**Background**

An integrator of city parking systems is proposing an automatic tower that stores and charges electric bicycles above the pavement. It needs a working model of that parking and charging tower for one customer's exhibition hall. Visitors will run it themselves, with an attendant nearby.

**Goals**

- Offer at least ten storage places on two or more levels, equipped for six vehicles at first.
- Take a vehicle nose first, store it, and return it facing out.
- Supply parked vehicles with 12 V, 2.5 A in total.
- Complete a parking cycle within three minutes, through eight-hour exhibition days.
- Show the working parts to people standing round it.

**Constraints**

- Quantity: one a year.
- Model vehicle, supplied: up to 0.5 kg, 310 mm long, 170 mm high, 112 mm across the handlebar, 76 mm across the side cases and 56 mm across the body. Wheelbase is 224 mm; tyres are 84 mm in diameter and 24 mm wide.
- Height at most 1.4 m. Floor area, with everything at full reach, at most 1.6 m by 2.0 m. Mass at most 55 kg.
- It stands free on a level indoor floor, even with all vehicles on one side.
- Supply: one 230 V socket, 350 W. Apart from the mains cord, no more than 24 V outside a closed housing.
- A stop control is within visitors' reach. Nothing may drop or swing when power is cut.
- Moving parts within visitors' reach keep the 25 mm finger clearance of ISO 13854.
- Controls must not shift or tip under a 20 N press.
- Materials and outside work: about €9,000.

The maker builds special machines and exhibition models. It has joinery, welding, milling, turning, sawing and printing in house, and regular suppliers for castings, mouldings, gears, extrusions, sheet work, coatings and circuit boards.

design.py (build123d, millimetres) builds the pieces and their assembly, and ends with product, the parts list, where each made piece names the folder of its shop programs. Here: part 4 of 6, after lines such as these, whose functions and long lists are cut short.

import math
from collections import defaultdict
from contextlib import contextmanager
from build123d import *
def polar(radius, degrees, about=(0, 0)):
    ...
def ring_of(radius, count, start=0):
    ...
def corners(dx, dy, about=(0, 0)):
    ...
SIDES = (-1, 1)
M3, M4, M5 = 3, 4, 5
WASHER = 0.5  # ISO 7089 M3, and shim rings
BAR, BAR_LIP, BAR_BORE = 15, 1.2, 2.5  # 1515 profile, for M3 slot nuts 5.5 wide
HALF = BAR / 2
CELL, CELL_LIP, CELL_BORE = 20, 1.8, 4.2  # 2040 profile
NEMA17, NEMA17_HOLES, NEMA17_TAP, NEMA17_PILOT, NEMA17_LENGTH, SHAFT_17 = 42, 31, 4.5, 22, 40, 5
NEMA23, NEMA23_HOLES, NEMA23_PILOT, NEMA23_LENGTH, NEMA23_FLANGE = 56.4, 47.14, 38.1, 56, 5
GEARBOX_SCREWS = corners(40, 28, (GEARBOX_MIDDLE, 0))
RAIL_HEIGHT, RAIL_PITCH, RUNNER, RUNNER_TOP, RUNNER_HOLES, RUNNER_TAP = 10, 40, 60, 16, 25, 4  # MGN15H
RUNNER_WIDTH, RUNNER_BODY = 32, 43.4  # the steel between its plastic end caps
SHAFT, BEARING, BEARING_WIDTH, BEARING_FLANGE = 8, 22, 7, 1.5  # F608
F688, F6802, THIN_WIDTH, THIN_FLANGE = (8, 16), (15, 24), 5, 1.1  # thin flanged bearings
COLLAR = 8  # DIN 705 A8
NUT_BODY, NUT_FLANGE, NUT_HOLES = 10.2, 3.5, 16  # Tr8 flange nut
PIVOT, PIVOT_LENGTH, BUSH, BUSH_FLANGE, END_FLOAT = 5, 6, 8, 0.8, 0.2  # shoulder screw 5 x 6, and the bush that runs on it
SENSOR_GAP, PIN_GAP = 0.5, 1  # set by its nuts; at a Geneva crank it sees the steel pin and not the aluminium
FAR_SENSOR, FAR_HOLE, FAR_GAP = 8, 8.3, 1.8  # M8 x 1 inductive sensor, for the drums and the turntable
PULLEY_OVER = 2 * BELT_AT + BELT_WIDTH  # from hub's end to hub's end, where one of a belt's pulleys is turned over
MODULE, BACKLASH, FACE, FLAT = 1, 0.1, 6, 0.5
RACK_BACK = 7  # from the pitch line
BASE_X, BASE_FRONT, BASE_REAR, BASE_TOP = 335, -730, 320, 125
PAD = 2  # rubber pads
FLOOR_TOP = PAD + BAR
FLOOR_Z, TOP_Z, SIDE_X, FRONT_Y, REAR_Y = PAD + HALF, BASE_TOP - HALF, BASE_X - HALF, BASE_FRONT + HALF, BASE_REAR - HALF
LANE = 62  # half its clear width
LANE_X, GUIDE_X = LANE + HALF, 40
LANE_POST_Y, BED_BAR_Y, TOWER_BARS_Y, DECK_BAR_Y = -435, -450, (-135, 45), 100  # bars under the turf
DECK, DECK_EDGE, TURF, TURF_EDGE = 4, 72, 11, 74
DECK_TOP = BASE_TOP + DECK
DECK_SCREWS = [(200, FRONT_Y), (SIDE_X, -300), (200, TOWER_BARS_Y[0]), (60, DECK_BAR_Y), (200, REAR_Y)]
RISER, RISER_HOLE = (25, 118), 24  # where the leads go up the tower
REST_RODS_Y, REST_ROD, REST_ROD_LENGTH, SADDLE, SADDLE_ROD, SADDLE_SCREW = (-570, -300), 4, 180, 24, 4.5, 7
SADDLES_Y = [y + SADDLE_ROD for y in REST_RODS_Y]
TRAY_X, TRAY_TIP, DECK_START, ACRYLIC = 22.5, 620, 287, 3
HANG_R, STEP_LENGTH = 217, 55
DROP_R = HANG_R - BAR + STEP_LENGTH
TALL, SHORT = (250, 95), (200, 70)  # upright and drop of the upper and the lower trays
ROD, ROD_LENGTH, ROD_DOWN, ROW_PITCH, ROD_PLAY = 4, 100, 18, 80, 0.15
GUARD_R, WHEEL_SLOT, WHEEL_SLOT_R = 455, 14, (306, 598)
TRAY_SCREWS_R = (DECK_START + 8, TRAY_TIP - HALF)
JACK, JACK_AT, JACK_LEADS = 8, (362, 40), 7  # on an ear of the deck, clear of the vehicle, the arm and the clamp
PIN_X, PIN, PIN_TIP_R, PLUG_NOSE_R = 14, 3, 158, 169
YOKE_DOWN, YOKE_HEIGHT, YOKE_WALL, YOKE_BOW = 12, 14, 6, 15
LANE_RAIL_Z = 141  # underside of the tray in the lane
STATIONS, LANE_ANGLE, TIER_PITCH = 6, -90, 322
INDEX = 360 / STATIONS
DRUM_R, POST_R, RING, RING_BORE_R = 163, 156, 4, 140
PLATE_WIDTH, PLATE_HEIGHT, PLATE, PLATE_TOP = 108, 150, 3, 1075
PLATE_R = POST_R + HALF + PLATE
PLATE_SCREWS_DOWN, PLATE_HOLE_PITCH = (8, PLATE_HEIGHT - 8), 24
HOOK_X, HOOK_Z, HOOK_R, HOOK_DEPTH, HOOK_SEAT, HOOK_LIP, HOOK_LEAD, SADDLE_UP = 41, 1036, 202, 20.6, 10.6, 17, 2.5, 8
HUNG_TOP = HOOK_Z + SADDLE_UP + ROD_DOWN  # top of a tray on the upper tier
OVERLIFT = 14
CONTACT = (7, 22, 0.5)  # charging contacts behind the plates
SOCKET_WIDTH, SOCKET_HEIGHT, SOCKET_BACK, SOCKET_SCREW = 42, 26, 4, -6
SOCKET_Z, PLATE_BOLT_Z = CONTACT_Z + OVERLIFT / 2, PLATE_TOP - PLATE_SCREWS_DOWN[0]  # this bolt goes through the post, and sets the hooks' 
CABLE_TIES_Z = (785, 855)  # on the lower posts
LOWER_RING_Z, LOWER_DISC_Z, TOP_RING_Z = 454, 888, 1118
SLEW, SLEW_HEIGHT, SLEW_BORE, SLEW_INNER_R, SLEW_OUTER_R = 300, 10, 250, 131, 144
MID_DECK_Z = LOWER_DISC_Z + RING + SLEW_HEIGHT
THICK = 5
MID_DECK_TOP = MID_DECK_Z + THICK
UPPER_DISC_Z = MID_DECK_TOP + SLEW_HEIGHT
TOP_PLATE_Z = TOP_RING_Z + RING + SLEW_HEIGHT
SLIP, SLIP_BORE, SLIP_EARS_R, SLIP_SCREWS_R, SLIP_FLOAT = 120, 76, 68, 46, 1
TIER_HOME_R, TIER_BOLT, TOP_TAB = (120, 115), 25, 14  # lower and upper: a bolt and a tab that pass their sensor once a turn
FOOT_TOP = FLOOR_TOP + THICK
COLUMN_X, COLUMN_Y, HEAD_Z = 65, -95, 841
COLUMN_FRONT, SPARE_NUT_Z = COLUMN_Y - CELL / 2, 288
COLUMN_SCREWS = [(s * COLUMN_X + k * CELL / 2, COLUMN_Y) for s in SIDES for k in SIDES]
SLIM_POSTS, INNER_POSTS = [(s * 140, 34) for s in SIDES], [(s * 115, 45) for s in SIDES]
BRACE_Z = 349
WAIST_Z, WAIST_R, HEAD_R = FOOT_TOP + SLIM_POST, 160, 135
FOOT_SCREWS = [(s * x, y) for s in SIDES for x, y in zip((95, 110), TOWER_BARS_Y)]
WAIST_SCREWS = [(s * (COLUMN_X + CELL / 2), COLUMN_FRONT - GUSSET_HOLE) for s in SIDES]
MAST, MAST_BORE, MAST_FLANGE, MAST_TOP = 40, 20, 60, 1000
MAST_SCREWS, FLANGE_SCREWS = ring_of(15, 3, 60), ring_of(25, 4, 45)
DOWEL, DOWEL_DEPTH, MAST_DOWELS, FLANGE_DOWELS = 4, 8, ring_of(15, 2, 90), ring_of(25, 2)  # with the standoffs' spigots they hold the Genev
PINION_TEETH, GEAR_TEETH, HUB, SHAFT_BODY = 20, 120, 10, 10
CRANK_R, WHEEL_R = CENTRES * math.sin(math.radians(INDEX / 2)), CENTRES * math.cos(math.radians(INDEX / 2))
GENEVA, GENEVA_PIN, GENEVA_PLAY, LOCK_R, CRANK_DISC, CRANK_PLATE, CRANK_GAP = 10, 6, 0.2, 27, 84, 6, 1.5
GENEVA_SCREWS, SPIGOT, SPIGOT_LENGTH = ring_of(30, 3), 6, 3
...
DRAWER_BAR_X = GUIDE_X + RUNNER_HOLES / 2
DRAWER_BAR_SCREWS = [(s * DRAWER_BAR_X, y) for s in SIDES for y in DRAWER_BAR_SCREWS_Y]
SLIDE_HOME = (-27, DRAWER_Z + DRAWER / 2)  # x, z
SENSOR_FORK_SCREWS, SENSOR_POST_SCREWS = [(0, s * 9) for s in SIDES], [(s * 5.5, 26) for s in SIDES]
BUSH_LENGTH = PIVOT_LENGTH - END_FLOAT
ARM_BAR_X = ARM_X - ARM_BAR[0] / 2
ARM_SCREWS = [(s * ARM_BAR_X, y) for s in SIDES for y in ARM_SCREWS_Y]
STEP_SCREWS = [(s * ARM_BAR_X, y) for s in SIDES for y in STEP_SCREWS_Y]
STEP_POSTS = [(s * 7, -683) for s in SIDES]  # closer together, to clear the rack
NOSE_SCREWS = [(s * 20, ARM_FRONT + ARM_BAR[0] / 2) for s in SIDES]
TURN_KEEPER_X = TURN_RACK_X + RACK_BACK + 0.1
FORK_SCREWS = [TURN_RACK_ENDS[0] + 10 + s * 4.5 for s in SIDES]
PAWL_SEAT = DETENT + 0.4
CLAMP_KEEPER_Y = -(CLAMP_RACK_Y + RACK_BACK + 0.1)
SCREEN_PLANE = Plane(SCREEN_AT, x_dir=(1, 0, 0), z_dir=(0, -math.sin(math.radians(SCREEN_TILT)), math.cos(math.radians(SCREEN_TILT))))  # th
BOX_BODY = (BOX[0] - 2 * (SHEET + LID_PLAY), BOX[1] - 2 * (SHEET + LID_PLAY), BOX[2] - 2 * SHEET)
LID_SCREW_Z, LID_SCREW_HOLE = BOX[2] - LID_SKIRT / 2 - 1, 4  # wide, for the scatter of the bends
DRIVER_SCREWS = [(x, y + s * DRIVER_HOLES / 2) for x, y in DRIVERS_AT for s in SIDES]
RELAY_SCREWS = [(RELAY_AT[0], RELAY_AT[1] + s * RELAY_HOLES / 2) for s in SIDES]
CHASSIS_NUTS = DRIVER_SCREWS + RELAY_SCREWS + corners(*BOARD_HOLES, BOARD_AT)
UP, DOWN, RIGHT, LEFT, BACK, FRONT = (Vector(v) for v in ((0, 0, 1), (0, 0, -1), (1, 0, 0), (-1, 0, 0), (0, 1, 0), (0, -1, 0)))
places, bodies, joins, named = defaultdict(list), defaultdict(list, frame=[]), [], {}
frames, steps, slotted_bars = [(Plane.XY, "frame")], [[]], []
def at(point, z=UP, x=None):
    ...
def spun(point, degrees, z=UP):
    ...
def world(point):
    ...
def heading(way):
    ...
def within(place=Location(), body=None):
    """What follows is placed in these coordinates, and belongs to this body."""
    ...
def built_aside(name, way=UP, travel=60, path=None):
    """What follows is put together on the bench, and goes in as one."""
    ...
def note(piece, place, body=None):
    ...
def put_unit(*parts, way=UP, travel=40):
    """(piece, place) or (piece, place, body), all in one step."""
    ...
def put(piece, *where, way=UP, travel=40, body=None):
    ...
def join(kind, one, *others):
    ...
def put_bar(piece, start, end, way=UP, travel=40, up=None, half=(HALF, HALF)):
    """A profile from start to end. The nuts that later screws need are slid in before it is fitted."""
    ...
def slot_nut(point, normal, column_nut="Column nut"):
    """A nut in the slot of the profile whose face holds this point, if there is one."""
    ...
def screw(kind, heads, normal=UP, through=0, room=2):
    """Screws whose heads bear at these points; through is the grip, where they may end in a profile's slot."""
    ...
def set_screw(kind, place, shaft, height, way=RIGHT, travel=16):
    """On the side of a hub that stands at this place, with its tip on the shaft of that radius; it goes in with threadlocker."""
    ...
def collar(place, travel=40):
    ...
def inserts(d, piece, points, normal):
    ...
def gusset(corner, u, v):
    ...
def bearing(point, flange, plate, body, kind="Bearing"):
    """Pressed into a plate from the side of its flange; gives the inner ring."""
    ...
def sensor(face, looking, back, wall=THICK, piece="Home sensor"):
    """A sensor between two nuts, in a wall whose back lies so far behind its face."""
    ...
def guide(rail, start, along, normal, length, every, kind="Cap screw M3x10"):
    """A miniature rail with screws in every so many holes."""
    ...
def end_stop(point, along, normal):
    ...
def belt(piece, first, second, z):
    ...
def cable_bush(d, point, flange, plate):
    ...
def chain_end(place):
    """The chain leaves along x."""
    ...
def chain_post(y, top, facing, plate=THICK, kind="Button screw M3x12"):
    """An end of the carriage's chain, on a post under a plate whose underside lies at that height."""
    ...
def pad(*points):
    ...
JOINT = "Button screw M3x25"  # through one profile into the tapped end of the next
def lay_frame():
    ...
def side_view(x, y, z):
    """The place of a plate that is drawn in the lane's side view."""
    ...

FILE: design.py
def lay_arm():
    with within(body="arm"):
        put("Arm floor", (0, 0, ARM_Z))
        put("Arm bar", *[(s * ARM_BAR_X, 0, ARM_TOP) for s in SIDES])
        put("Arm nose", (0, NOSE_SCREWS[0][1], ARM_TOP))
        screw("Sunk screw M3x10", level(ARM_SCREWS + NOSE_SCREWS, ARM_Z), DOWN)
        with within(body="turn rack"), built_aside("rack"):
            named["turn rack"] = put("Turn rack", spun((TURN_RACK_X, TURN_Y, ARM_TOP), 90))
            put("Rack fork", side_view(TURN_RACK_X + RACK_BACK, *LOBE_AT), way=RIGHT)
            screw("Button screw M3x8", [(TURN_RACK_X + RACK_BACK + ACRYLIC, TURN_Y + d, ARM_TOP + RACK_HEIGHT / 2) for d in FORK_SCREWS], RIGHT)
        for y in TURN_KEEPERS_Y:
            keeper(spun((TURN_KEEPER_X, y, ARM_TOP), 90))
        with within(Location((0, TURN_Y))):
            with within(body="turn pinion"), built_aside("ratchet"):
                named["turn pinion"] = put("Turn pinion", (0, 0, ARM_TOP))
                join("press", put("Pawl carrier", spun((0, 0, ARM_TOP + FACE), OVERTRAVEL)), named["turn pinion"])
                with within(body="turntable"), built_aside("ratchet wheel"):
                    named["detent disc"] = put("Detent disc", (0, 0, DETENT_Z))
                    named["ratchet"] = put("Ratchet wheel", (0, 0, RATCHET_Z))
                    screw("Sunk screw M3x6", level(DISC_SCREWS, DETENT_Z + 0.1), DOWN)
                put("Pawl seat", spun((0, 0, DETENT_Z), OVERTRAVEL))
                named["pawl"] = put("Pawl", spun((0, 0, DETENT_Z + PAWL_SEAT), OVERTRAVEL))
                screw("Sunk screw M3x10", level(turned_by(PAWL_SCREWS, OVERTRAVEL), DETENT_Z + PAWL_SEAT + PAWL))
            put("Turn axle", (0, 0, ARM_TOP - AXLE_SPIGOT))
            screw("Sunk screw M4x10", [(0, 0, ARM_Z)], DOWN)
            with within(Rotation(0, 0, DETENT_ANGLE)):
                put("Detent block", side_view(DETENT_R + 1, 0, ARM_TOP))
                screw("Button screw M3x8", [(DETENT_R + 1 + DETENT_BLOCK / 2, s * DETENT_SCREW, ARM_TOP + DETENT_EAR) for s in SIDES])
                ball = side_view(BALL_R, 0, DETENT_Z + DETENT / 2)
                named["detent"] = put_unit(("Detent case", ball), ("Detent ball", ball, "detent"), way=RIGHT, travel=12)
            with within(body="turntable"):
                width, _, wall, _ = TURNTABLE
                table = put("Turntable", (0, 0, RATCHET_Z + RATCHET))
                screw("Sunk screw M3x6", level(RATCHET_SCREWS, RATCHET_Z + RATCHET + wall))
                join("glue", table, *put("Wheel ledge", *[(s * (width / 2 - wall - LEDGE / 2), 0, RATCHET_Z + RATCHET + wall) for s in SIDES]))
        put("Step post", *[spun(p, 30) for p in level(STEP_POSTS, ARM_TOP)])
        put("Entry step", (0, 0, ARM_TOP + ARM_BAR[1]))
        screw("Button screw M3x8", level(STEP_SCREWS + STEP_POSTS, ARM_TOP + ARM_BAR[1] + ACRYLIC))


def keeper(place):
    with within(place):
        put("Rack keeper", (0, 0, 0))
        screw("Button screw M3x8", [(s * KEEPER_PITCH / 2, -KEEPER_SCREW, 4) for s in SIDES])


def lay_linkage():
    links = (("Front link", "front links", LOBE_AT), ("Rear link", "rear links", TAIL_AT))
    lay_arm()
    for _, body, tie in links:
        put("Tie rod", at((-LINK_X, *tie), RIGHT), way=RIGHT, travel=100, body=body)
    put("Con rod", side_view(RAISE_CRANK_X + RAISE_CRANK + (PIVOT_LENGTH - LINK_PLATE) / 2, *TAIL_AT), way=RIGHT, body="con rod")
    for s in SIDES:
        out = RIGHT * s
        with built_aside("cheek", out, 20):
            put("Cheek", side_view(s * (CHEEK_X + CHEEK / 2) - CHEEK / 2, PIVOTS_Y[0], DRAWER_TOP))
            for (piece, body, _), low, high in zip(links, PIVOTS_Y, ARM_PIVOTS_Y):
                with within(body=body), built_aside("link", -out, 20):
                    name = put(piece, side_view(s * (LINK_X + LINK_PLATE / 2) - LINK_PLATE / 2, low, PIVOT_Z))
                    join("press", name, put("Link bush", at((s * (LINK_X + BUSH_LENGTH), low, PIVOT_Z), -out), way=out), put("Link bush", at((s * (LINK_X - BUSH_FLANGE), high, ARM_PIVOT_Z), out), way=-out))
                put("Shoulder screw", at((s * CHEEK_X, low, PIVOT_Z), -out), way=-out, travel=14)
        for _, body, tie in links:
            with within(body=body):
                screw("Button screw M4x12", [(s * (LINK_X + LINK_PLATE), *tie)], out)
        put("Shoulder screw", *[at((s * ARM_X, y, ARM_PIVOT_Z), out) for y in ARM_PIVOTS_Y], way=out, travel=14, body="arm")


RAISE_SENSOR_FACE, TABLE_SENSOR_FACE, SLIDE_OUT_FACE = THROW + TIE / 2 + SENSOR_GAP, RATCHET_Z + RATCHET - FAR_GAP, GUIDE_X + RUNNER_WIDTH / 2 + SENSOR_GAP


def lay_turner_sensors():
    with within(Location(RAISE_SENSORS)):
        with built_aside("raise sensors"):
            put("Sensor fork", (0, 0, DRAWER_TOP))
            for s in SIDES:
                sensor((0, s * RAISE_SENSOR_FACE, TAIL_AT[1]), FRONT * s, RAISE_SENSOR_WALL - RAISE_SENSOR_FACE, PRINT_WALL)
        screw("Button screw M3x8", level(SENSOR_FORK_SCREWS, DRAWER_TOP + PRINT_WALL))
    with within(Location(TABLE_SENSOR)):
        with built_aside("table sensor"):
            put("Sensor post", (0, 0, DRAWER_TOP))
            sensor((0, 0, TABLE_SENSOR_FACE), UP, TABLE_SENSOR_FACE - TABLE_SENSOR_TOP + PRINT_WALL, PRINT_WALL, "Far sensor")
        screw("Button screw M3x8", level(SENSOR_POST_SCREWS, DRAWER_TOP + PRINT_WALL))


def lay_slide():
    start = DRAWER_REAR - RUNNER - SLIDE
    for s in SIDES:
        guide("Slide rail", (s * GUIDE_X, start, FLOOR_TOP), BACK, UP, SLIDE + RUNNER, 3)
        named["slide runner"] = put("Slide runner", spun((s * GUIDE_X, DRAWER_REAR - RUNNER / 2, FLOOR_TOP), 90), way=BACK, travel=RUNNER + 5, body="drawer")
        named["slide stops"] = [end_stop((s * GUIDE_X, y, FLOOR_TOP), BACK, UP) for y in (start - STOP / 2, DRAWER_REAR + STOP / 2)]
    with built_aside("slide drive", travel=130):
        face = at((0, SLIDE_MOTOR_Y, SLIDE_SCREW_Z), FRONT, RIGHT)
        put("Slide mount", face)
        named["slide drive"] = put_unit(("Slide motor", face), ("Slide screw", face, "slide screw"), way=BACK, travel=SLIDE + 60)
        screw("Button screw M3x8", [(x, SLIDE_MOTOR_Y - THICK, z) for x, z in corners(NEMA17_HOLES, NEMA17_HOLES, (0, SLIDE_SCREW_Z))], FRONT)
        sensor((SLIDE_HOME[0], DRAWER_REAR + SENSOR_GAP, SLIDE_HOME[1]), FRONT, SLIDE_MOTOR_Y - DRAWER_REAR - SENSOR_GAP)
        with within(body="drawer"), built_aside("slide nut", FRONT, SLIDE + 40):
            put("Nut block", (0, DRAWER_REAR, SLIDE_SCREW_Z))
            named["slide nut"] = lead_nut("Slide nut", at((0, DRAWER_REAR, SLIDE_SCREW_Z), BACK, RIGHT))
    for s in SIDES:
        gusset((s * GUIDE_X, SLIDE_MOTOR_Y, FLOOR_TOP), BACK, UP)
    with built_aside("slide sensor", RIGHT, 25):
        put("Sensor tab", side_view(LANE + BAR, 0, 0))
        sensor((SLIDE_OUT_FACE, *SLIDE_OUT), LEFT, LANE + BAR + PLATE - SLIDE_OUT_FACE, PLATE)
    screw("Button screw M3x6", [(LANE + BAR + PLATE, y, z) for y, z in SLIDE_OUT_SCREWS], RIGHT, PLATE)
    with within(body="drawer"):
        with built_aside("drawer", travel=110):
            put("Drawer plate", (0, 0, DRAWER_Z))
            put("Drawer bar", *[(s * DRAWER_BAR_X, 0, DRAWER_TOP) for s in SIDES])
            screw("Button screw M3x12", level(DRAWER_BAR_SCREWS, DRAWER_Z), DOWN)
            chain_end(spun((DRAWER_CHAIN_X, DRAWER_CHAIN_ENDS[0], DRAWER_TOP), 90))
            lay_turner_sensors()
            with built_aside("raise drive"):
                face = side_view(RAISE_PLATE_X, *RAISE_AXIS)
                put("Raise plate", face)
                shaft = face * Rotation(0, 0, 90)
                named["raise drive"] = put_unit(("Raise motor", face), ("Raise shaft", shaft, "raise crank"), way=LEFT)
                with within(face):
                    screw("Button screw M3x10", level(GEARBOX_SCREWS, CHEEK))
                with within(body="raise crank"):
                    put("Raise crank", crank := side_view(RAISE_CRANK_X, *RAISE_AXIS), way=RIGHT)
                    set_screw("Set screw M4x6", crank, SHAFT / 2 - FLAT, RAISE_CRANK / 2, BACK)
            with built_aside("linkage"):
                lay_linkage()
            put("Shoulder screw", at((RAISE_CRANK_X + RAISE_CRANK, RAISE_AXIS[0] + THROW, RAISE_AXIS[1]), RIGHT), way=RIGHT, travel=14, body="raise crank")
            screw("Button screw M3x12", level(DRAWER_UPRIGHT_SCREWS, DRAWER_Z), DOWN)
        screw("Button screw M3x8", [(x, y, DRAWER_TOP) for x, y in DRAWER_RUNNER_SCREWS if abs(x) < GUIDE_X])
        screw("Button screw M3x20", [(x, y, DRAWER_TOP + DRAWER_BAR[1]) for x, y in DRAWER_RUNNER_SCREWS if abs(x) > GUIDE_X])
        screw("Button screw M3x12", level(NUT_BLOCK_SCREWS, DRAWER_TOP))
    with built_aside("chain shelf", BACK, 30):
        put("Chain shelf", (0, 0, CHAIN_SHELF_Z))
        chain_end(spun((DRAWER_CHAIN_X, DRAWER_CHAIN_ENDS[1], CHAIN_SHELF_Z), 90, DOWN))
    gusset((-LANE, LANE_POST_Y, CHAIN_SHELF_Z + CHAIN_SHELF), RIGHT, UP)


def lead_nut(piece, place, kind="Button screw M3x12", travel=20, screws=2):
    with within(place):
        name = put(piece, (0, 0, 0), travel=travel)
        screw(kind, level(ring_of(NUT_HOLES / 2, screws), NUT_FLANGE))
    return name


def lay_carriage():
    top = CARRIAGE_Z + CARRIAGE
    for s in SIDES:
        with within(Location((s * LIFT_RAIL_X, ANGLE_Y, ANGLE_Z))):
            put("Carriage angle", (0, 0, 0), way=BACK)
            put("Washer M3", *[at((x, ANGLE_WALL, z), BACK) for x, z in ANGLE_BOLTS], way=BACK, travel=5)
            screw("Button screw M3x10", [(x, ANGLE_WALL + WASHER, z) for x, z in ANGLE_BOLTS], BACK)
    with built_aside("carriage plate", travel=70):
        put("Carriage plate", (0, 0, CARRIAGE_Z))
        chain_post(LIFT_CHAIN_Y, CARRIAGE_Z, BACK, CARRIAGE, "Button screw M3x16")
        put("Nut M4", at((*LIFT_HOME, CARRIAGE_Z), DOWN), way=DOWN, travel=10)
        put("Home bolt", at((*LIFT_HOME, HOME_BOLT_Z), DOWN), way=DOWN)
        put("Nut M4", (*LIFT_LIMIT, top), travel=10)
        screw(f"Cap screw M4x{LIMIT_SCREW}", [(*LIFT_LIMIT, CARRIAGE_Z + LIMIT_SCREW)])
        named["lift nut"] = lead_nut("Lift nut", Location((*LIFT_SCREW, top)), "Button screw M3x10", screws=4)
        guide("Short rail", (0, CARRIAGE_FRONT, top), BACK, UP, SHORT_RAIL, 1)
        put("Short runner", spun((0, FORK_RUNNER_Y, top), 90), way=FRONT, travel=RUNNER + 15, body="fork")
        sensor((*HANGER_HOME, FORK_Z - SENSOR_GAP), UP, FORK_Z - SENSOR_GAP - CARRIAGE_Z, CARRIAGE)
    screw("Button screw M4x16", level(ANGLE_SCREWS, top))
    with within(body="fork"):
        with built_aside("fork"):
            named["cradle"] = put("Cradle", (0, CRADLE_Y, FORK_TOP))
            inserts(M4, named["cradle"], [(x, CRADLE_Y + y, FORK_TOP) for x, y in CRADLE_SCREWS], DOWN)
            put("Fork plate", (0, 0, FORK_Z), way=DOWN)
            screw("Button screw M4x16", [(x, CRADLE_Y + y, FORK_Z) for x, y in CRADLE_SCREWS], DOWN)
        put("Washer M3", *[(x, FORK_RUNNER_Y + y, FORK_TOP) for x, y in RUNNER_SCREWS], travel=5)
        screw("Button screw M3x12", [(x, FORK_RUNNER_Y + y, FORK_TOP + WASHER) for x, y in RUNNER_SCREWS])
    put("Bridge spacer", *level(BRIDGE_SCREWS, top))
    with built_aside("hanger drive"):
        face = (*CAM_AT, BRIDGE_Z + BRIDGE_TOP)
        put("Cam bridge", (*CAM_AT, BRIDGE_Z))
        named["hanger drive"] = put_unit(("Stepper 42", spun(face, 0, DOWN)), ("Stepper 42 rotor", spun(face, -90, DOWN), "hanger cam"))
        screw("Button screw M3x8", level(corners(NEMA17_HOLES, NEMA17_HOLES, CAM_AT), BRIDGE_Z), DOWN)
        with within(body="hanger cam"):
            put("Hanger cam", cam := Location((*CAM_AT, FORK_Z - 1)), way=DOWN)
            set_screw("Set screw M3x10", cam, 2, CAM_HEIGHT - 3.5, FRONT)
    screw("Cap screw M3x45", level(BRIDGE_SCREWS, BRIDGE_Z + BRIDGE_TOP))


def lay_column():
    with built_aside("column", path=[UP * 8, BACK * 18, UP * 130]):
        foot = put("Foot plate", (0, 0, FLOOR_TOP))
        named["foot bearing"] = bearing((*LIFT_SCREW, FLOOR_TOP), DOWN, foot, "lift screw")
        sensor((*LIFT_HOME, LIFT_HOME_Z), UP, LIFT_HOME_Z - FLOOR_TOP)
        for s in SIDES:
            put_bar("Column", (s * COLUMN_X, COLUMN_Y, FOOT_TOP), (s * COLUMN_X, COLUMN_Y, HEAD_Z), half=(CELL, CELL / 2))
            put_bar("Slim post", (*SLIM_POSTS[s > 0], FOOT_TOP), (*SLIM_POSTS[s > 0], WAIST_Z))
        screw("Button screw M5x16", level(COLUMN_SCREWS, FLOOR_TOP), DOWN)
        screw("Button screw M3x12", level(SLIM_POSTS, FLOOR_TOP), DOWN)
        for s in SIDES:
            start = Vector(s * LIFT_RAIL_X, COLUMN_Y + CELL / 2, LIFT_RAIL_Z)
            guide("Lift rail", start, UP, BACK, LIFT + RUNNER, 4)
            named["lift runner"] = put("Lift runner", at(start + UP * RUNNER / 2, BACK, UP), travel=LIFT + RUNNER + 5, body="carriage")
            named["lift stops"] = [end_stop(start + UP * d, UP, BACK) for d in (-STOP / 2, LIFT + RUNNER + STOP / 2)]
        with within(body="carriage"):
            lay_carriage()
        with within(body="lift screw"):
            named["lift screw"] = put("Lift screw", (*LIFT_SCREW, LIFT_SCREW_Z), travel=CARRIAGE_Z + 20)
            collar(spun((*LIFT_SCREW, FLOOR_TOP - BEARING_FLANGE), -90, DOWN))
    screw("Button screw M3x8", level(FOOT_SCREWS, FOOT_TOP), UP, THICK)


def lay_lawn():
    with built_aside("clamp bed"):
        named["clamp bed"] = put("Clamp bed", (0, STATION_Y, BASE_TOP))
        sensor((CLAMP_HOME[0], STATION_Y + CLAMP_HOME[1], CLAMP_HOME_Z), UP, CLAMP_HOME_Z - BASE_TOP, DECK)
        for side, place in JAWS.items():
            with within(place):
                guide("Clamp rail", (CLAMP_RAIL_X, 0, DECK_TOP), RIGHT, UP, CLAMP_RAIL, 1)
                put("Clamp runner", (JAW_X + RUNNER / 2, 0, DECK_TOP), way=LEFT, travel=RUNNER + 15, body=side + " jaw")
    screw("Sunk screw M3x8", [(x, STATION_Y + y, DECK_TOP) for x, y in BED_SCREWS], UP, DECK)
    for s, side in zip(SIDES, ("Left", "Right")):
        board = put(side + " deck", (0, 0, BASE_TOP), travel=HEAD_Z)
        screw("Sunk screw M3x8", [(s * x, y, DECK_TOP) for x, y in DECK_SCREWS], UP, DECK)
        join("glue", put(side + " turf", (0, 0, DECK_TOP), travel=HEAD_Z), board)
    for y in SADDLES_Y:
        with built_aside("rest"):
            saddles = put("Rod saddle", *[(s * LANE_X, y, BASE_TOP) for s in SIDES])
            rod = put("Rest rod", at((-REST_ROD_LENGTH / 2, y - SADDLE_ROD, LANE_RAIL_Z - REST_ROD / 2), RIGHT), way=RIGHT, travel=REST_ROD_LENGTH)
            join("glue", rod, *saddles)
        screw("Button screw M3x8", [(s * LANE_X, y + SADDLE_SCREW, BASE_TOP + 4) for s in SIDES], UP, 4)


def lay_lower_gearing():
    top = WAIST_Z + THICK
    x, y = SLIM_POSTS[1]
    put_bar("Post brace", (HALF - x, y, BRACE_Z), (x - HALF, y, BRACE_Z), BACK)
    for s in SIDES:
        screw(JOINT, [(s * (x + HALF), y, BRACE_Z)], RIGHT * s)
    with built_aside("waist", travel=HEAD_Z - WAIST_Z + 100):
        waist = put("Waist plate", (0, 0, WAIST_Z))
        cable_bush(RISER_HOLE, (*RISER, top), UP, waist)
        chain_post(WELL_REAR, WAIST_Z, FRONT)
        low = bearing((*COUNTER, top), UP, waist, "counter shaft")
        with built_aside("lower motor", DOWN):
            face = spun((*REAR_MOTOR, REAR_MOTOR_Z), REAR_ANGLE)
            named["lower drive"] = put_unit(("Stepper 57", face), ("Stepper 57 rotor", face, "lower rotor"))
            put("Motor seat", face)  # it lowers the belt and its cover
            with within(body="lower rotor"):
                first = put("Pulley 40", place := spun((*REAR_MOTOR, REAR_PULLEY_Z), REAR_ANGLE))
                set_screw("Set screw M4x6", place, SHAFT / 2 - FLAT, 3.5)
        screw("Cap screw M4x25", level(REAR_MOTOR_SCREWS, REAR_MOTOR_Z - NEMA23_FLANGE), DOWN)
        put("Lock nut", *[spun(p, REAR_ANGLE) for p in level(REAR_MOTOR_SCREWS, top)], travel=10)
        with within(body="counter shaft"):
            counter = put("Counter shaft", (*COUNTER, LOWER_GEAR_Z + FACE - COUNTER_SHAFT))
            second = put("Pulley 40", place := spun((*COUNTER, REAR_PULLEY_Z + PULLEY_OVER), 0, DOWN), travel=COUNTER_SHAFT + 10)
            set_screw("Set screw M4x6", place, SHAFT / 2, 3.5)
            collar(Location((*COUNTER, LOWER_SHAFT_Z - COLLAR)))
        named["lower belt"] = first, second, belt("Tier belt", COUNTER, REAR_MOTOR, REAR_PULLEY_Z)
        with within(spun((*REAR_MOTOR, top), REAR_ANGLE)):
            put("Belt cover", (0, 0, 0))
            screw("Button screw M3x8", level(COVER_SCREWS, 4))
        put("Lower pillar", *level(LOWER_PILLARS, top))
        screw("Button screw M4x12", level(LOWER_PILLARS, WAIST_Z), DOWN)
        for p in INNER_POSTS:
            put_bar("Slim post", (*p, top), (*p, HEAD_Z))
        screw("Button screw M3x12", level(INNER_POSTS, WAIST_Z), DOWN)
        with built_aside("lower shelf"):
            shelf = put("Lower shelf", (0, 0, LOWER_SHELF_Z))
            join("press", counter, low, bearing((*COUNTER, LOWER_SHELF_Z + THICK), UP, shelf, "counter shaft"))
            low = bearing((*LOWER_CRANK, LOWER_SHELF_Z + THICK), UP, shelf, "lower crank")
        screw("Button screw M4x12", level(LOWER_PILLARS, LOWER_SHELF_Z + THICK))
        with within(body="counter shaft"):
            pinion = put("Lower pinion", place := spun((*COUNTER, LOWER_GEAR_Z + FACE), 180 / PINION_TEETH, DOWN))
            set_screw("Set screw M4x4", place, SHAFT / 2, LOWER_PINION_LENGTH - HUB / 2)
        with within(body="lower crank"), built_aside("lower gear"):
            named["lower shaft"] = put("Lower shaft", spun((*LOWER_CRANK, LOWER_SHAFT_Z), LOWER_CRANK_ANGLE + 180))
            named["lower gears"] = pinion, put("Tier gear", place := spun((*LOWER_CRANK, LOWER_GEAR_Z + FACE), LOWER_CRANK_ANGLE + 180, DOWN), way=DOWN)
            set_screw("Set screw M4x6", place, SHAFT_BODY / 2 - FLAT, FACE + HUB / 2)
            join("press", named["lower shaft"], low)
        face = (INNER_POSTS[0][0], INNER_POSTS[0][1] - HALF, CHARGER_Z)
        put("Charger", at(face, FRONT, RIGHT), way=FRONT)
        screw("Button screw M3x6", [(face[0], face[1] - 2, CHARGER_Z + s * CHARGER_SCREWS / 2) for s in SIDES], FRONT, 2)
    screw("Button screw M3x12", level(SLIM_POSTS, top))
    for x, _ in WAIST_SCREWS:
        gusset((x, COLUMN_FRONT, WAIST_Z), FRONT, DOWN)
    spare = (WAIST_SCREWS[1][0], COLUMN_FRONT, SPARE_NUT_Z)  # this screw keeps a spare nut in the right column's slot
    slot_nut(spare, FRONT, "Column nut M4")
    screw("Button screw M4x5", [spare], FRONT)


def geneva_crank(place, body):
    with within(body=body), built_aside("crank", place.z_axis.direction), within(place):
        crank = put("Geneva crank", (0, 0, 0))
        pin = put("Geneva pin", (CRANK_R, 0, 0))
        join("press", pin, crank)
    with within(body=body):
        set_screw("Set screw M4x20", place, SHAFT / 2 - FLAT, CRANK_PLATE + CRANK_GAP + GENEVA / 2, LEFT)
    return pin

def lay_head():
    top, pulley_z = HEAD_Z + THICK, LIFT_MOTOR_Z + 3
    with built_aside("pulley bearing", travel=80):  # the screw centres it before its pillars are tightened to the head plate
        steady = bearing((*LIFT_SCREW, BEARING_PLATE_Z + THICK), UP, put("Bearing plate", (0, 0, BEARING_PLATE_Z)), "lift screw")
        sensor((*LIFT_LIMIT, LIFT_LIMIT_Z), DOWN, BEARING_PLATE_Z + THICK - LIFT_LIMIT_Z)
        put("Bearing pillar", *level(BEARING_PILLARS, BEARING_PLATE_Z + THICK))
        screw("Button screw M4x12", level(BEARING_PILLARS, BEARING_PLATE_Z), DOWN)
    with within(body="lift screw"):
        second = put("Pulley 20", place := spun((*LIFT_SCREW, pulley_z + PULLEY_OVER), -90, DOWN), travel=70)
        set_screw("Set screw M4x4", place, SHAFT / 2, 3.5)
    with built_aside("head", travel=130):
        head = put("Head plate", (0, 0, HEAD_Z))
        cable_bush(MAST_BORE, (0, 0, HEAD_Z), DOWN, head)
        join("press", named["lift screw"], named["foot bearing"], steady, bearing((*LIFT_SCREW, top), UP, head, "lift screw"))
        join("press", named["lower shaft"], bearing((*LOWER_CRANK, HEAD_Z), DOWN, head, "lower crank"))
        put("Motor pillar", *level(LIFT_PILLARS, LIFT_MOTOR_Z), way=DOWN)
        screw("Button screw M4x12", level(LIFT_PILLARS, top))
        with built_aside("lift motor", DOWN):
            face = spun((*LIFT_MOTOR, LIFT_MOTOR_Z), LIFT_BELT_ANGLE)
            named["lift drive"] = put_unit(("Stepper 57", face), ("Stepper 57 rotor", face, "lift rotor"))
            with within(body="lift rotor"):
                first = put("Pulley 40", place := spun((*LIFT_MOTOR, pulley_z), LIFT_BELT_ANGLE))
                set_screw("Set screw M4x6", place, SHAFT / 2 - FLAT, 3.5)
        screw("Cap screw M4x12", level(LIFT_PILLARS, LIFT_MOTOR_Z - NEMA23_FLANGE), DOWN)
        crank_z = LOWER_WHEEL_Z - CRANK_GAP - CRANK_PLATE
        sensor((*LOWER_SENSOR, crank_z - PIN_GAP), UP, crank_z - PIN_GAP - HEAD_Z, piece="Pin sensor")
        sensor((*LOWER_HOME, LOWER_HOME_Z), UP, LOWER_HOME_Z - HEAD_Z, piece="Far sensor")
    # Both collars lie outside the bearings, so that the screw is pulled, and never pushed, whichever way it drives
    with within(body="lift screw"):
        collar(spun((*LIFT_SCREW, top + BEARING_FLANGE), -90))
    named["lift belt"] = first, second, belt("Lift belt", LIFT_MOTOR, LIFT_SCREW, pulley_z)
    screw("Button screw M5x16", level(COLUMN_SCREWS, top))
    screw("Button screw M3x12", level(INNER_POSTS, top))
    screw("Button screw M4x12", level(BEARING_PILLARS, top))
    named["lower pin"] = geneva_crank(spun((*LOWER_CRANK, crank_z), LOWER_CRANK_ANGLE), "lower crank")


def lay_station(post, ends, hook_z, green=False, ties=()):
    """A post with its socket, plate and four hooks; x points outward. Gives the hooks."""
    bar = put_bar(post, (POST_R, 0, ends[0]), (POST_R, 0, ends[1]))
    for z in ties:
        join("tie", tie := note("Cable tie", Location((POST_R, 0, z))), bar)
        steps[-1].append({"put": [tie], "in_place": "tied"})
    with within(at((0, 0, hook_z), RIGHT, BACK)):
        middle, bolt = SOCKET_Z - HOOK_Z, PLATE_BOLT_Z - HOOK_Z
        put("Station plate", (0, 0, POST_R + HALF), travel=10)
        screw("Button screw M3x25", [(0, bolt, PLATE_R)])
        put("Nut M3", at((0, bolt, POST_R - HALF), DOWN), way=DOWN, travel=10)
        screw("Button screw M3x6", [(0, PLATE_TOP - HOOK_Z - PLATE_SCREWS_DOWN[1], PLATE_R)], UP, PLATE)
        with built_aside("socket", DOWN, 25):
            socket = put("Socket", (0, middle, POST_R - HALF - SOCKET_BACK))
            join("glue", socket, *put("Contact", *[(s * PIN_X, middle, PIN_TIP_R - CONTACT[2]) for s in SIDES], travel=10))
        screw("Button screw M3x8", [(0, middle + SOCKET_SCREW, POST_R - HALF - SOCKET_BACK)], DOWN, SOCKET_BACK)
        spots = [(s * HOOK_X, y) for y in (-ROW_PITCH, 0) for s in SIDES]
        put("Stud", *level(spots, PLATE_R), travel=10)
        hooks = put("Green hook" if green else "Hook", *level(spots[:4 - green], HOOK_R), travel=10)
        if green:
            put("Flag hook", (*spots[-1], HOOK_R), travel=10)
        screw("Cap screw M4x55", level(spots, HOOK_R + HOOK_SEAT))
        put("Lock nut", *[at(p, DOWN) for p in level(spots, PLATE_R - PLATE)], way=DOWN, travel=8)
    return hooks


def lay_tier_disc(piece, length):
    """z = 0 is the face that lies on the bearing, and z points into the drum."""
    put("Tier disc", (0, 0, 0))
    put(piece, *level(GENEVA_SCREWS, RING - SPIGOT_LENGTH))
    screw("Button screw M4x8", level(GENEVA_SCREWS, 0), DOWN)
    wheel = put("Geneva wheel", (0, 0, RING + length))
    screw("Sunk screw M4x16", level(GENEVA_SCREWS, RING + length + GENEVA))
    return wheel


def slew(inner, outer, body, way):
    put_unit(("Slew inner ring", inner), ("Slew outer ring", outer, body), way=way, travel=120)
    with within(inner):
        screw("Sunk screw M4x12", level(ring_of(SLEW_INNER_R, 4), SLEW_HEIGHT - 2))


def slip_ring(stator, rotor, body, way):
    ears = [stator * Location(p) for p in ring_of(SLIP_EARS_R, 2)]
    put_unit(("Slip ring stator", stator), ("Slip ring rotor", rotor, body), *[("Slip ring grommet", ear) for ear in ears], way=way, travel=120)
    put("Shoulder screw", *ears, way=way, travel=14)


def fix_tier_disc():
    screw("Sunk screw M4x10", level(ring_of(SLEW_OUTER_R, 4, 45), RING))
    screw("Button screw M3x8", level(ring_of(SLIP_SCREWS_R, 2, 90), RING))


def lay_drums():
    top, upper_floor, hooks = HEAD_Z + THICK, UPPER_DISC_Z + RING, named.setdefault("hooks", {})
    lower, upper = at((0, 0, LOWER_DISC_Z + RING), DOWN, LEFT), Location((0, 0, UPPER_DISC_Z))
    with built_aside("middle deck", travel=HEAD_Z - LOWER_RING_Z + 60):
        mast = put("Mast", (0, 0, top))
        for points, z, way in ((MAST_DOWELS, top, DOWN), (FLANGE_DOWELS, MID_DECK_Z, UP), (MAST_DOWELS, MAST_TOP, UP)):
            join("press", mast, *put("Dowel", *level(points, z - THICK), way=way, travel=12))
        put("Middle deck", (0, 0, MID_DECK_Z), travel=110)
        screw("Button screw M4x10", level(FLANGE_SCREWS, MID_DECK_TOP))
        under, over = (0, 0, MID_DECK_Z), (0, 0, MID_DECK_TOP)
        slew(spun(under, 45, DOWN), spun(under, 0, DOWN), "lower tier", DOWN)
        slip_ring(spun(under, 90, DOWN), spun(under, 0, DOWN), "lower tier", DOWN)
        slew(spun(over, 0), spun(over, 0), "upper tier", UP)
        slip_ring(spun(over, 0), spun(over, 0), "upper tier", UP)
        with within(body="lower tier"):
            with built_aside("lower disc", DOWN):
                with within(lower):
                    named["lower wheel"] = lay_tier_disc("Lower standoff", LOWER_STANDOFF)
                    put("Nut M4", (-TIER_HOME_R[0], 0, RING), travel=10)
                    put("Home bolt", (-TIER_HOME_R[0], 0, TIER_BOLT))
                ends = (LOWER_RING_Z + RING, LOWER_DISC_Z)
                for a in STATION_ANGLES[1:]:
                    with within(Rotation(0, 0, a)):
                        with built_aside("lower station", RIGHT, 30):
                            hooks["lower", a] = lay_station("Lower post", ends, HOOK_Z - TIER_PITCH, ties=CABLE_TIES_Z)
                        for s in SIDES:
                            gusset((POST_R, s * HALF, LOWER_DISC_Z), BACK * s, DOWN)
                for s, a in zip(SIDES, FLANK_ANGLES):
                    with within(Rotation(0, 0, a)):
                        put_bar("Lower post", (POST_R, 0, ends[0]), (POST_R, 0, ends[1]), RIGHT)
                        gusset((POST_R, -s * HALF, LOWER_DISC_Z), FRONT * s, DOWN)
                posts = [polar(POST_R, a) for a in STATION_ANGLES[1:] + FLANK_ANGLES]
                screw("Button screw M3x12", level(posts, LOWER_DISC_Z + RING))
                put("Lower ring", (0, 0, LOWER_RING_Z), way=DOWN)
                screw("Button screw M3x12", level(posts, LOWER_RING_Z), DOWN)
            with within(lower):
                fix_tier_disc()
    screw("Button screw M4x12", level(MAST_SCREWS, HEAD_Z), DOWN)
    with within(body="upper tier"):
        with built_aside("upper disc", travel=110):
            with within(upper):
                named["upper wheel"] = lay_tier_disc("Upper standoff", UPPER_STANDOFF)
            for a in STATION_ANGLES:
                with within(Rotation(0, 0, a)), built_aside("upper station", RIGHT, 30):
                    hooks["upper", a] = lay_station("Upper post", (upper_floor, TOP_RING_Z), HOOK_Z, a == LANE_ANGLE)
            screw("Button screw M3x12", level(ring_of(POST_R, STATIONS, LANE_ANGLE), UPPER_DISC_Z), DOWN)
        with within(upper):
            fix_tier_disc()


def lay_top():
    shelf_top, plate_top = MAST_TOP + THICK, TOP_PLATE_Z + THICK
    crank_z = UPPER_WHEEL_Z + GENEVA + CRANK_GAP + CRANK_PLATE
    with built_aside("upper shelf", travel=180):
        shelf = put("Upper shelf", (0, 0, MAST_TOP))
        cable_bush(MAST_BORE, (0, 0, shelf_top), UP, shelf)
        low = bearing((*UPPER_CRANK, shelf_top), UP, shelf, "upper crank")
        put("Upper pillar", *level(UPPER_PILLARS, shelf_top))
        screw("Button screw M4x12", level(UPPER_PILLARS, MAST_TOP), DOWN)
        sensor((*UPPER_SENSOR, crank_z + PIN_GAP), DOWN, shelf_top - crank_z - PIN_GAP, piece="Pin sensor")
        shaft = put("Upper shaft", spun((*UPPER_CRANK, UPPER_WHEEL_Z), UPPER_CRANK_ANGLE + 180), travel=60, body="upper crank")
        named["upper pin"] = geneva_crank(spun((*UPPER_CRANK, crank_z), UPPER_CRANK_ANGLE, DOWN), "upper crank")
    screw("Button screw M4x12", level(MAST_SCREWS, shelf_top))
    with within(body="upper crank"):
        gear = put("Tier gear", place := spun((*UPPER_CRANK, UPPER_GEAR_Z), UPPER_CRANK_ANGLE + 180), travel=45)
        set_screw("Set screw M4x6", place, SHAFT_BODY / 2 - FLAT, FACE + HUB / 2)
    with built_aside("top"):
        plate = put("Top plate", (0, 0, TOP_PLATE_Z))
        join("press", shaft, low, bearing((*UPPER_CRANK, TOP_PLATE_Z), DOWN, plate, "upper crank"))
        sensor((*UPPER_HOME, UPPER_HOME_Z), DOWN, plate_top - UPPER_HOME_Z, piece="Far sensor")
        rings = [bearing((0, 0, TOP_PLATE_Z), DOWN, plate, "upper rotor", "Pinion bearing")]
        turn = UPPER_CRANK_ANGLE - 1.5 * 360 / PINION_TEETH  # a gap faces the gear, and the set screw the riser's port
        pinion = put("Top pinion", place := spun((0, 0, UPPER_GEAR_Z), turn), way=DOWN, body="upper rotor")
        with built_aside("riser"):  # the pinion's journal centres it, and its bore the motor
            rings.append(bearing((0, 0, plate_top + TOP_RISER), UP, put("Top riser", (0, 0, plate_top)), "upper rotor", "Pinion bearing"))
        join("press", pinion, *rings)
        screw("Button screw M4x12", level(RISER_SCREWS, TOP_PLATE_Z), DOWN)
        put("Motor seat", (0, 0, plate_top + TOP_RISER))
        put("Motor mount", (0, 0, plate_top + TOP_RISER))
        named["upper drive"] = put_unit(("Top motor", spun((0, 0, TOP_MOTOR_Z), 0, DOWN)), ("Top motor rotor", spun((0, 0, TOP_MOTOR_Z), turn, DOWN), "upper rotor"), travel=70)
        named["upper gears"] = pinion, gear
        with within(body="upper rotor"):
            set_screw("Set screw M4x4", place, SHAFT / 2 - FLAT, TOP_SET_SCREW_Z - UPPER_GEAR_Z, travel=MOUNT / 2)
        screw("Cap screw M4x20", level(corners(NEMA23_HOLES, NEMA23_HOLES), TOP_MOTOR_Z + NEMA23_FLANGE))
        slew(spun((0, 0, TOP_PLATE_Z), 0, DOWN), spun((0, 0, TOP_PLATE_Z), -90, DOWN), "upper tier", DOWN)
        with within(body="upper tier"):
            put("Top ring", (0, 0, TOP_RING_Z), way=DOWN)
            screw("Button screw M4x10", level(ring_of(SLEW_OUTER_R, 4, 45), TOP_RING_Z), DOWN)
    screw("Button screw M4x12", level(UPPER_PILLARS, plate_top))
    for a in STATION_ANGLES:
        with within(Rotation(0, 0, a), "upper tier"):
            for s in SIDES:
                gusset((POST_R, s * HALF, TOP_RING_Z), BACK * s, DOWN)


def lay_tray(kind, sizes, yoke=False):
    """x runs outward from the tower's axis, and z = 0 is the rails' underside. Gives the rods, the middle rung and the deck."""
    upright, drop = sizes
    step, top, outer = drop + BAR, drop + BAR + upright, TRAY_X + HALF
    for y in (-TRAY_X, TRAY_X):
        rail = put_bar("Tray rail", (DROP_R + HALF, y, HALF), (TRAY_TIP, y, HALF))
        put_bar(kind + " drop", (DROP_R, y, 0), (DROP_R, y, drop))
        gusset((DROP_R + HALF, y, BAR), RIGHT, UP)
        put_bar("Step bar", (HANG_R - HALF, y, drop + HALF), (DROP_R + HALF, y, drop + HALF))
        gusset((DROP_R - HALF, y, drop), LEFT, DOWN)
        bar = put_bar(kind + " upright", (HANG_R, y, step), (HANG_R, y, top), up=RIGHT)
        gusset((HANG_R + HALF, y, step), RIGHT, UP)
        named.setdefault("uprights", []).append(bar)
    rungs_at = [(HANG_R, top - HALF), (DROP_R, drop + HALF), (TRAY_TIP - HALF, HALF)]
    rungs = [put_bar("Tray rung", (r, HALF - TRAY_X, z), (r, TRAY_X - HALF, z)) for r, z in rungs_at]
    for s in SIDES:
        screw(JOINT, [(r, s * outer, z) for r, z in rungs_at], BACK * s)
    rods = put("Hanger rod", *[at((HANG_R, -ROD_LENGTH / 2, top - ROD_DOWN - d), BACK) for d in (ROW_PITCH, 0)], way=BACK, travel=ROD_LENGTH)
    for rod in rods:
        join("press", rod, *named["uprights"][-2:])
    deck = put("Tray deck", (0, 0, BAR), travel=15)
    screw("Black screw M3x6", [(r, s * TRAY_X, BAR + ACRYLIC) for r in TRAY_SCREWS_R for s in SIDES], UP, ACRYLIC)
    join("press", rail, *put("Wire sleeve", *[at((JACK_AT[0] + s * JACK_LEADS / 2, TRAY_X, HALF), BACK) for s in SIDES], way=BACK, travel=BAR))
    join("glue", put("Charging jack", (*JACK_AT, BAR + ACRYLIC), travel=16), deck)
    with within(at((HANG_R - HALF, 0, top - HALF), LEFT, BACK)):
        plug = put("Plug", (0, 0, 0), travel=10)
        screw("Button screw M3x10", [(0, 0, 6)], UP, 6)
        join("glue", plug, *put("Spring pin", *[(s * PIN_X, 0, HANG_R - HALF - PLUG_NOSE_R) for s in SIDES], travel=12))
    if yoke:
        put("Yoke", spun((HANG_R + HALF, 0, top - YOKE_DOWN - YOKE_HEIGHT / 2), 90), way=RIGHT)
        screw("Button screw M3x10", [(HANG_R + HALF + YOKE_WALL, s * TRAY_X, top - YOKE_DOWN) for s in SIDES], RIGHT, YOKE_WALL)
    return rods, rungs[1], deck


STORED_ANGLES = [LANE_ANGLE + INDEX * k for k in (1, 2, 5)]
TIERS = {"lower": ("Short", SHORT, HUNG_TOP - TIER_PITCH - BAR - sum(SHORT)), "upper": ("Tall", TALL, HUNG_TOP - BAR - sum(TALL))}
LANE_TRAY = spun((0, -HANGER, LANE_RAIL_Z), LANE_ANGLE)
GUARDS_AT = (*polar(GUARD_R, STORED_ANGLES[0]), TIERS["lower"][2] + BAR + ACRYLIC)


def lay_lane_tray():
    with within(LANE_TRAY, "fork"), built_aside("lane tray", travel=150):
        _, rung, named["lane deck"] = lay_tray("Short", SHORT, yoke=True)
    join("rests", rung, named["cradle"])


def lay_trays():
    with within(Location((0, STATION_Y, LANE_RAIL_Z + BAR + ACRYLIC)), "fork"):
        named["vehicle"] = put_unit(*[(piece, Location()) for piece in ("Vehicle", "Vehicle tank", "Vehicle tail")], travel=120)[0]
    join("rests", named["vehicle"], named["lane deck"])
    for tier, (kind, sizes, z) in TIERS.items():
        for a in STORED_ANGLES:
            with within(spun((0, 0, z), a), tier + " tier"), built_aside(tier + " tray", path=[UP * OVERLIFT, RIGHT * 30]):
                rods, _, named["deck", tier, a] = lay_tray(kind, sizes)
            for k, hook_name in enumerate(named["hooks"][tier, a]):
                join("rests", rods[k // 2], hook_name)
    with within(spun(GUARDS_AT, STORED_ANGLES[0]), "lower tier"), built_aside("guards", travel=20):
        floor = put("Guard floor", (0, 0, 0))
        for s in SIDES:
            join("glue", floor, put("Tray guard", at((0, s * TRAY_X + ACRYLIC / 2, 0), FRONT, RIGHT), way=BACK * s))
    join("rests", floor, named["deck", "lower", STORED_ANGLES[0]])


JAWS = {"right": spun((0, STATION_Y, 0), 0), "left": spun((0, STATION_Y, 0), 180)}


def lay_racks():
    named["clamp pinion"] = put("Clamp pinion", (0, STATION_Y, DECK_TOP + 0.05), body="clamp pinion")
    put("Shoulder screw", (0, STATION_Y, DECK_TOP), travel=14)
    for side, place in JAWS.items():
        with within(place):
            with within(Location((0, -CLAMP_RACK_Y, DECK_TOP + 0.2)), side + " jaw"), built_aside("clamp rack"):
                named[side + " rack"] = put("Clamp rack", (0, 0, 0))
                named[side + " stop"] = put("Dowel", (*CLAMP_STOP, -DECK), travel=12)
                join("press", named[side + " rack"], named[side + " stop"])
            keeper(Location((15, CLAMP_KEEPER_Y, DECK_TOP)))


def lay_plunger(y, body):
    with within(body=body), built_aside("plunger", LEFT):
        rod = put("Plunger", at((GRIP + 2, y, PLUNGER_Z), RIGHT))
        collar = put("Plunger collar", at((JAW_FRONT + JAW_PLATE + PRESSED, y, PLUNGER_Z), RIGHT), way=LEFT)
    join("press", rod, collar)
    return rod, collar


def lay_jaw(side):
    jaw = side + " jaw"
    with within(body=jaw):
        with built_aside("jaw", travel=90):
            block_name = put("Jaw block", (JAW_X, 0, JAW_Z))
            inserts(M3, block_name, [(JAW_X, y, z) for y, z in JAW_SCREWS], LEFT)
            rear = put("Jaw plate", side_view(JAW_X - JAW_PLATE, 0, CLAMP_AXIS_Z), way=LEFT)
            film = put("Pressure sensor", side_view(JAW_X - JAW_PLATE - FILM, 0, PLUNGER_Z), way=LEFT)
            join("glue", film, rear)
            put("Jaw spacer", *[at((JAW_FRONT + JAW_PLATE, y, z), RIGHT) for y, z in JAW_SCREWS], way=LEFT)
            springs = put("Plunger spring", *[at((JAW_X - JAW_PLATE - FILM, y, PLUNGER_Z), LEFT) for y in PLUNGERS_Y], way=LEFT)
            own = [f"{side} plunger {k + 1}" for k in range(len(PLUNGERS_Y))]
            plungers = [lay_plunger(y, body) for y, body in zip(PLUNGERS_Y, own)]
            front = put("Jaw plate", side_view(JAW_FRONT, 0, CLAMP_AXIS_Z), way=LEFT)
            screw("Cap screw M3x35", [(JAW_FRONT, y, z) for y, z in JAW_SCREWS], LEFT)
            tips = put_unit(*[("Rubber tip", at((GRIP + 2, y, PLUNGER_Z), RIGHT), body) for y, body in zip(PLUNGERS_Y, own)], way=LEFT, travel=10)
            for body, y, spring, (plunger, collar), tip in zip(own, PLUNGERS_Y, springs, plungers, tips):
                join("glue", tip, plunger)
                named.setdefault("plungers", []).append(dict(body=body, jaw=jaw, spring=spring, stop=collar, front=front, film=film, axis=heading(RIGHT),
                                                             collar=list(world((JAW_X - JAW_PLATE - FILM - SPRING_LENGTH, y, PLUNGER_Z))), seat=list(world((JAW_X - JAW_PLATE - FILM, y, PLUNGER_Z)))))
            if side == "right":
                named["clamp nut"] = lead_nut("Clamp nut", at((JAW_X + JAW_NUT, 0, CLAMP_AXIS_Z), RIGHT, UP), "Tapping screw 2.9x13", 30)
        screw("Button screw M3x8", [(JAW_X + RUNNER / 2 + x, y, JAW_Z + JAW_FOOT) for x, y in RUNNER_SCREWS])
        screw("Button screw M3x8", [(x, -CLAMP_RACK_Y - 4, DECK_TOP + 0.2 + RACK_HEIGHT + 4) for x in CLAMP_RACK_SCREWS])
    put("Table post", *level(TABLE_POSTS, DECK_TOP))
    put("Clamp table", (0, 0, TABLE_Z), way=RIGHT)
    screw("Cap screw M4x45", level(TABLE_POSTS, TABLE_Z + TABLE))


def lay_clamp_screw(hubs):
    bridge = put("Bearing bridge", (THRUST_X, 0, TABLE_Z + TABLE))
    seats = [(Vector(THRUST_X + d, 0, CLAMP_AXIS_Z), way) for d, way in ((0, LEFT), (THRUST_WALL, RIGHT))]
    for seat, way in seats:
        bearing(seat, way, bridge, "clamp screw", "Thrust bearing")
    with within(body="clamp screw"):
        named["clamp screw"] = put("Clamp screw", at((COUPLING_X - 13, 0, CLAMP_AXIS_Z), LEFT), way=LEFT)
        for seat, way in seats:
            put("Shim ring", at(seat + way * THIN_FLANGE, way), way=way, travel=CLAMP_SCREW_LENGTH)
        put_unit(("Coupling", hubs), ("Coupling spider", hubs), way=RIGHT)
        set_screw("Set screw M4x5", hubs, SHAFT / 2, COUPLING_LENGTH - 4.5)
        collar(at((THRUST_X - THIN_FLANGE - WASHER, 0, CLAMP_AXIS_Z), LEFT, UP), CLAMP_SCREW_LENGTH)


def lay_clamp():
    for side, place in JAWS.items():
        with within(place):
            lay_jaw(side)
    with within(JAWS["right"]):
        top, hubs = TABLE_Z + TABLE, at((COUPLING_X, 0, CLAMP_AXIS_Z), LEFT, UP)
        put("Table post", *level(PEDESTAL_POSTS, DECK_TOP))
        with built_aside("clamp drive", RIGHT, 25):
            face, feet = at((CLAMP_MOTOR_X, 0, CLAMP_AXIS_Z), LEFT, UP), [(THRUST_X + x, y) for x, y in THRUST_SCREWS]
            put("Pedestal", (0, 0, TABLE_Z))
            put("Clamp bracket", (CLAMP_MOTOR_X, 0, top))
            screw("Button screw M4x16", [(x, 0, top + BRACKET) for x in BRACKET_SCREWS_X])
            put("Nut M4", *[at((x, 0, TABLE_Z), DOWN) for x in BRACKET_SCREWS_X], way=DOWN, travel=10)
            named["clamp drive"] = put_unit(("Stepper 42", face), ("Stepper 42 rotor", face, "clamp screw"), way=RIGHT)
            with within(face):
                screw("Button screw M3x6", level(corners(NEMA17_HOLES, NEMA17_HOLES), BRACKET))
            with built_aside("clamp screw", LEFT, 20):
                lay_clamp_screw(hubs)
            screw("Cap screw M3x16", level(feet, top + THRUST_FOOT[2]))
            put("Nut M3", *[at(p, DOWN) for p in level(feet, TABLE_Z)], way=DOWN, travel=8)
            with within(body="clamp screw"):
                set_screw("Set screw M4x6", hubs, 2, 4.5)
        screw("Cap screw M4x45", level(PEDESTAL_POSTS, top))


def lay_stand():
    middle = Vector(*STAND, FLOOR_Z)
    with built_aside("stand", RIGHT, 40):
        post = put_bar("Stand post", (*STAND, PAD), (*STAND, STAND_TOP))
        for piece, way, length in (("Long foot", FRONT, STAND_FEET[0]), ("Long foot", BACK, STAND_FEET[0]), ("Short foot", RIGHT, STAND_FEET[1]), ("Stand link", LEFT, STAND[0] - HALF - BASE_X)):
            end = middle + way * (HALF + length)
            foot = put_bar(piece, middle + way * HALF, end)
            gusset(middle + way * HALF + UP * HALF, way, UP)
            pad(((end.X - way.X * 10, end.Y - way.Y * 10), foot))
        for way in (LEFT, RIGHT):
            gusset(middle + (way + FRONT) * HALF, way, FRONT)
        with within(Location((*STAND, STOP_PLATE_Z))):
            with built_aside("stop button", RIGHT, 20):
                put("Stop plate", (0, 0, 0))
                put("Stop button", (*STOP_AT, STOP_PLATE), travel=STOP_DEPTH + 5)
                put("Nut M22", at((*STOP_AT, 0), DOWN), way=DOWN, travel=STOP_DEPTH)
            for way in (RIGHT, BACK):
                gusset(way * HALF, way, DOWN)
        with built_aside("screen"):
            put("Screen arm", side_view(STAND[0] - HALF, STAND[1], STAND_TOP))
            with within(SCREEN_PLANE.location):
                for y in (s * SCREEN_HOLES[1] / 2 for s in SIDES):
                    put_bar("Screen bar", (-SCREEN_BAR / 2, y, -HALF), (SCREEN_BAR / 2, y, -HALF))
                    screw("Button screw M3x10", [(STAND[0] - SCREEN_AT[0], y, -BAR - 6)], DOWN, 6)
                put_unit(*[(piece, Location()) for piece in ("Touch screen", "Screen glass", "Screen ribbon", "Screen socket")])
                screw("Button screw M3x6", level(corners(*SCREEN_HOLES), 2), UP, 2)
                ends = corners(SCREEN_BAR - BAR, SCREEN_HOLES[1])  # these screws close the slots
                put("Washer M3", *level(ends, 0), travel=5)
                screw("Button screw M3x4", level(ends, WASHER), UP, WASHER)
        screw("Button screw M3x16", [(*STAND, STAND_TOP + 6)])
    for s in SIDES:
        gusset((BASE_X, STAND[1] + s * HALF, FLOOR_Z), RIGHT, BACK * s)


BOX_PLACE = spun((*BOX_AT, 0), BOX_TURN)


def wall_fitting(piece, nut, point, out):
    put(piece, at(point, out), way=out, travel=45)
    put(nut, at(Vector(point) - out * SHEET, -out), way=-out, travel=42)


def earth(place):
    """On a stud along z: a toothed washer that bites through the paint, and a lug between two nuts."""
    with within(place):
        for piece, height in (("Lock washer", 0), ("Nut M4", 0.8), ("Earth lug", 4), ("Nut M4", 4.8)):
            put(piece, (0, 0, height), travel=18)


def lay_box():
    rear, left, top = BOX_BODY[1] / 2, -BOX_BODY[0] / 2, CHASSIS_Z + CHASSIS_SHEET
    with within(BOX_PLACE), built_aside("box"):
        body = put("Box body", (0, 0, 0))
        join("press", body, *put("Clinch standoff", *level(CHASSIS_SCREWS, 0), way=DOWN, travel=12))
        join("press", body, *put("Clinch nut", *[at((x, rear - SHEET, LID_SCREW_Z), FRONT) for x in LID_SCREWS_X], way=FRONT, travel=5))
        with built_aside("chassis", travel=BOX[2]):
            join("press", put("Chassis", (0, 0, CHASSIS_Z)), *put("Clinch nut", *[at(p, DOWN) for p in level(CHASSIS_NUTS, CHASSIS_Z)], way=DOWN, travel=5))
            put("Power supply", (*SUPPLY_AT, top))
            screw("Button screw M4x6", level(corners(*SUPPLY_HOLES, SUPPLY_AT), CHASSIS_Z), DOWN)
            put("Stepper driver", *level(DRIVERS_AT, top))
            put("Stop relay", (*RELAY_AT, top))
            screw("Button screw M3x6", level(DRIVER_SCREWS + RELAY_SCREWS, top + 3))
            put("Board post", *level(corners(*BOARD_HOLES, BOARD_AT), top))
            put("Controller board", (*BOARD_AT, top + BOARD_POST))
            screw("Button screw M3x6", level(corners(*BOARD_HOLES, BOARD_AT), top + BOARD_POST + BOARD[2]))
        screw("Button screw M3x8", level(CHASSIS_SCREWS, top))
        wall_fitting("Trunk gland", "Nut M20", (left, *TRUNK_GLAND), LEFT)
        for x, z in (MAINS_GLAND, SIGNAL_GLAND):
            wall_fitting("Gland", "Nut M16", (x, rear, z), BACK)
        put("Earth stud", at((EARTH_STUD[0], rear, EARTH_STUD[1]), BACK), way=BACK, travel=18)
        earth(at((EARTH_STUD[0], rear - SHEET, EARTH_STUD[1]), FRONT, UP))
        with within(Location((0, -LID_SHIFT))), built_aside("lid"):
            lid, lock = put("Box lid", at((0, 0, BOX[2]), DOWN, LEFT)), Location((*LOCK_AT, BOX[2]))
            join("press", lid, put("Lid stud", at((*LID_STUD, BOX[2]), DOWN), travel=14))  # its flush head is painted over
            earth(at((*LID_STUD, BOX[2] - SHEET), DOWN, RIGHT))
            named["lock"] = put_unit(("Cam lock", lock), ("Lock barrel", lock, "lock"))
            put("Nut M19", at((*LOCK_AT, BOX[2] - SHEET), DOWN), way=DOWN, travel=25)
            put("Lock tongue", lock, way=DOWN, body="lock")
        screw("Button screw M3x6", [(x, BOX[1] / 2 - LID_SHIFT, LID_SCREW_Z) for x in LID_SCREWS_X], BACK)


def lay_out():
    for stage in (lay_frame, lay_slide, lay_column, lay_lawn, lay_racks, lay_lane_tray, lay_clamp, lay_lower_gearing, lay_head, lay_drums, lay_top, lay_trays, lay_stand, lay_box):
        stage()


# ================================================================ What each piece is

PROFILE, PLATE_METAL = ("aluminium 6063-T6", "aluminium"), ("aluminium 6061-T6", "aluminium")
CLEAR_SHEET, BRASS, STEEL = ("acrylic", "clear"), ("brass C360", "brass"), ("stainless steel 303", "stainless steel")
BLACK_PRINT, GREY_PRINT, GREEN_PRINT = ("PETG", "black plastic"), ("PETG", "light grey plastic"), ("PETG", "#8cf56e plastic")
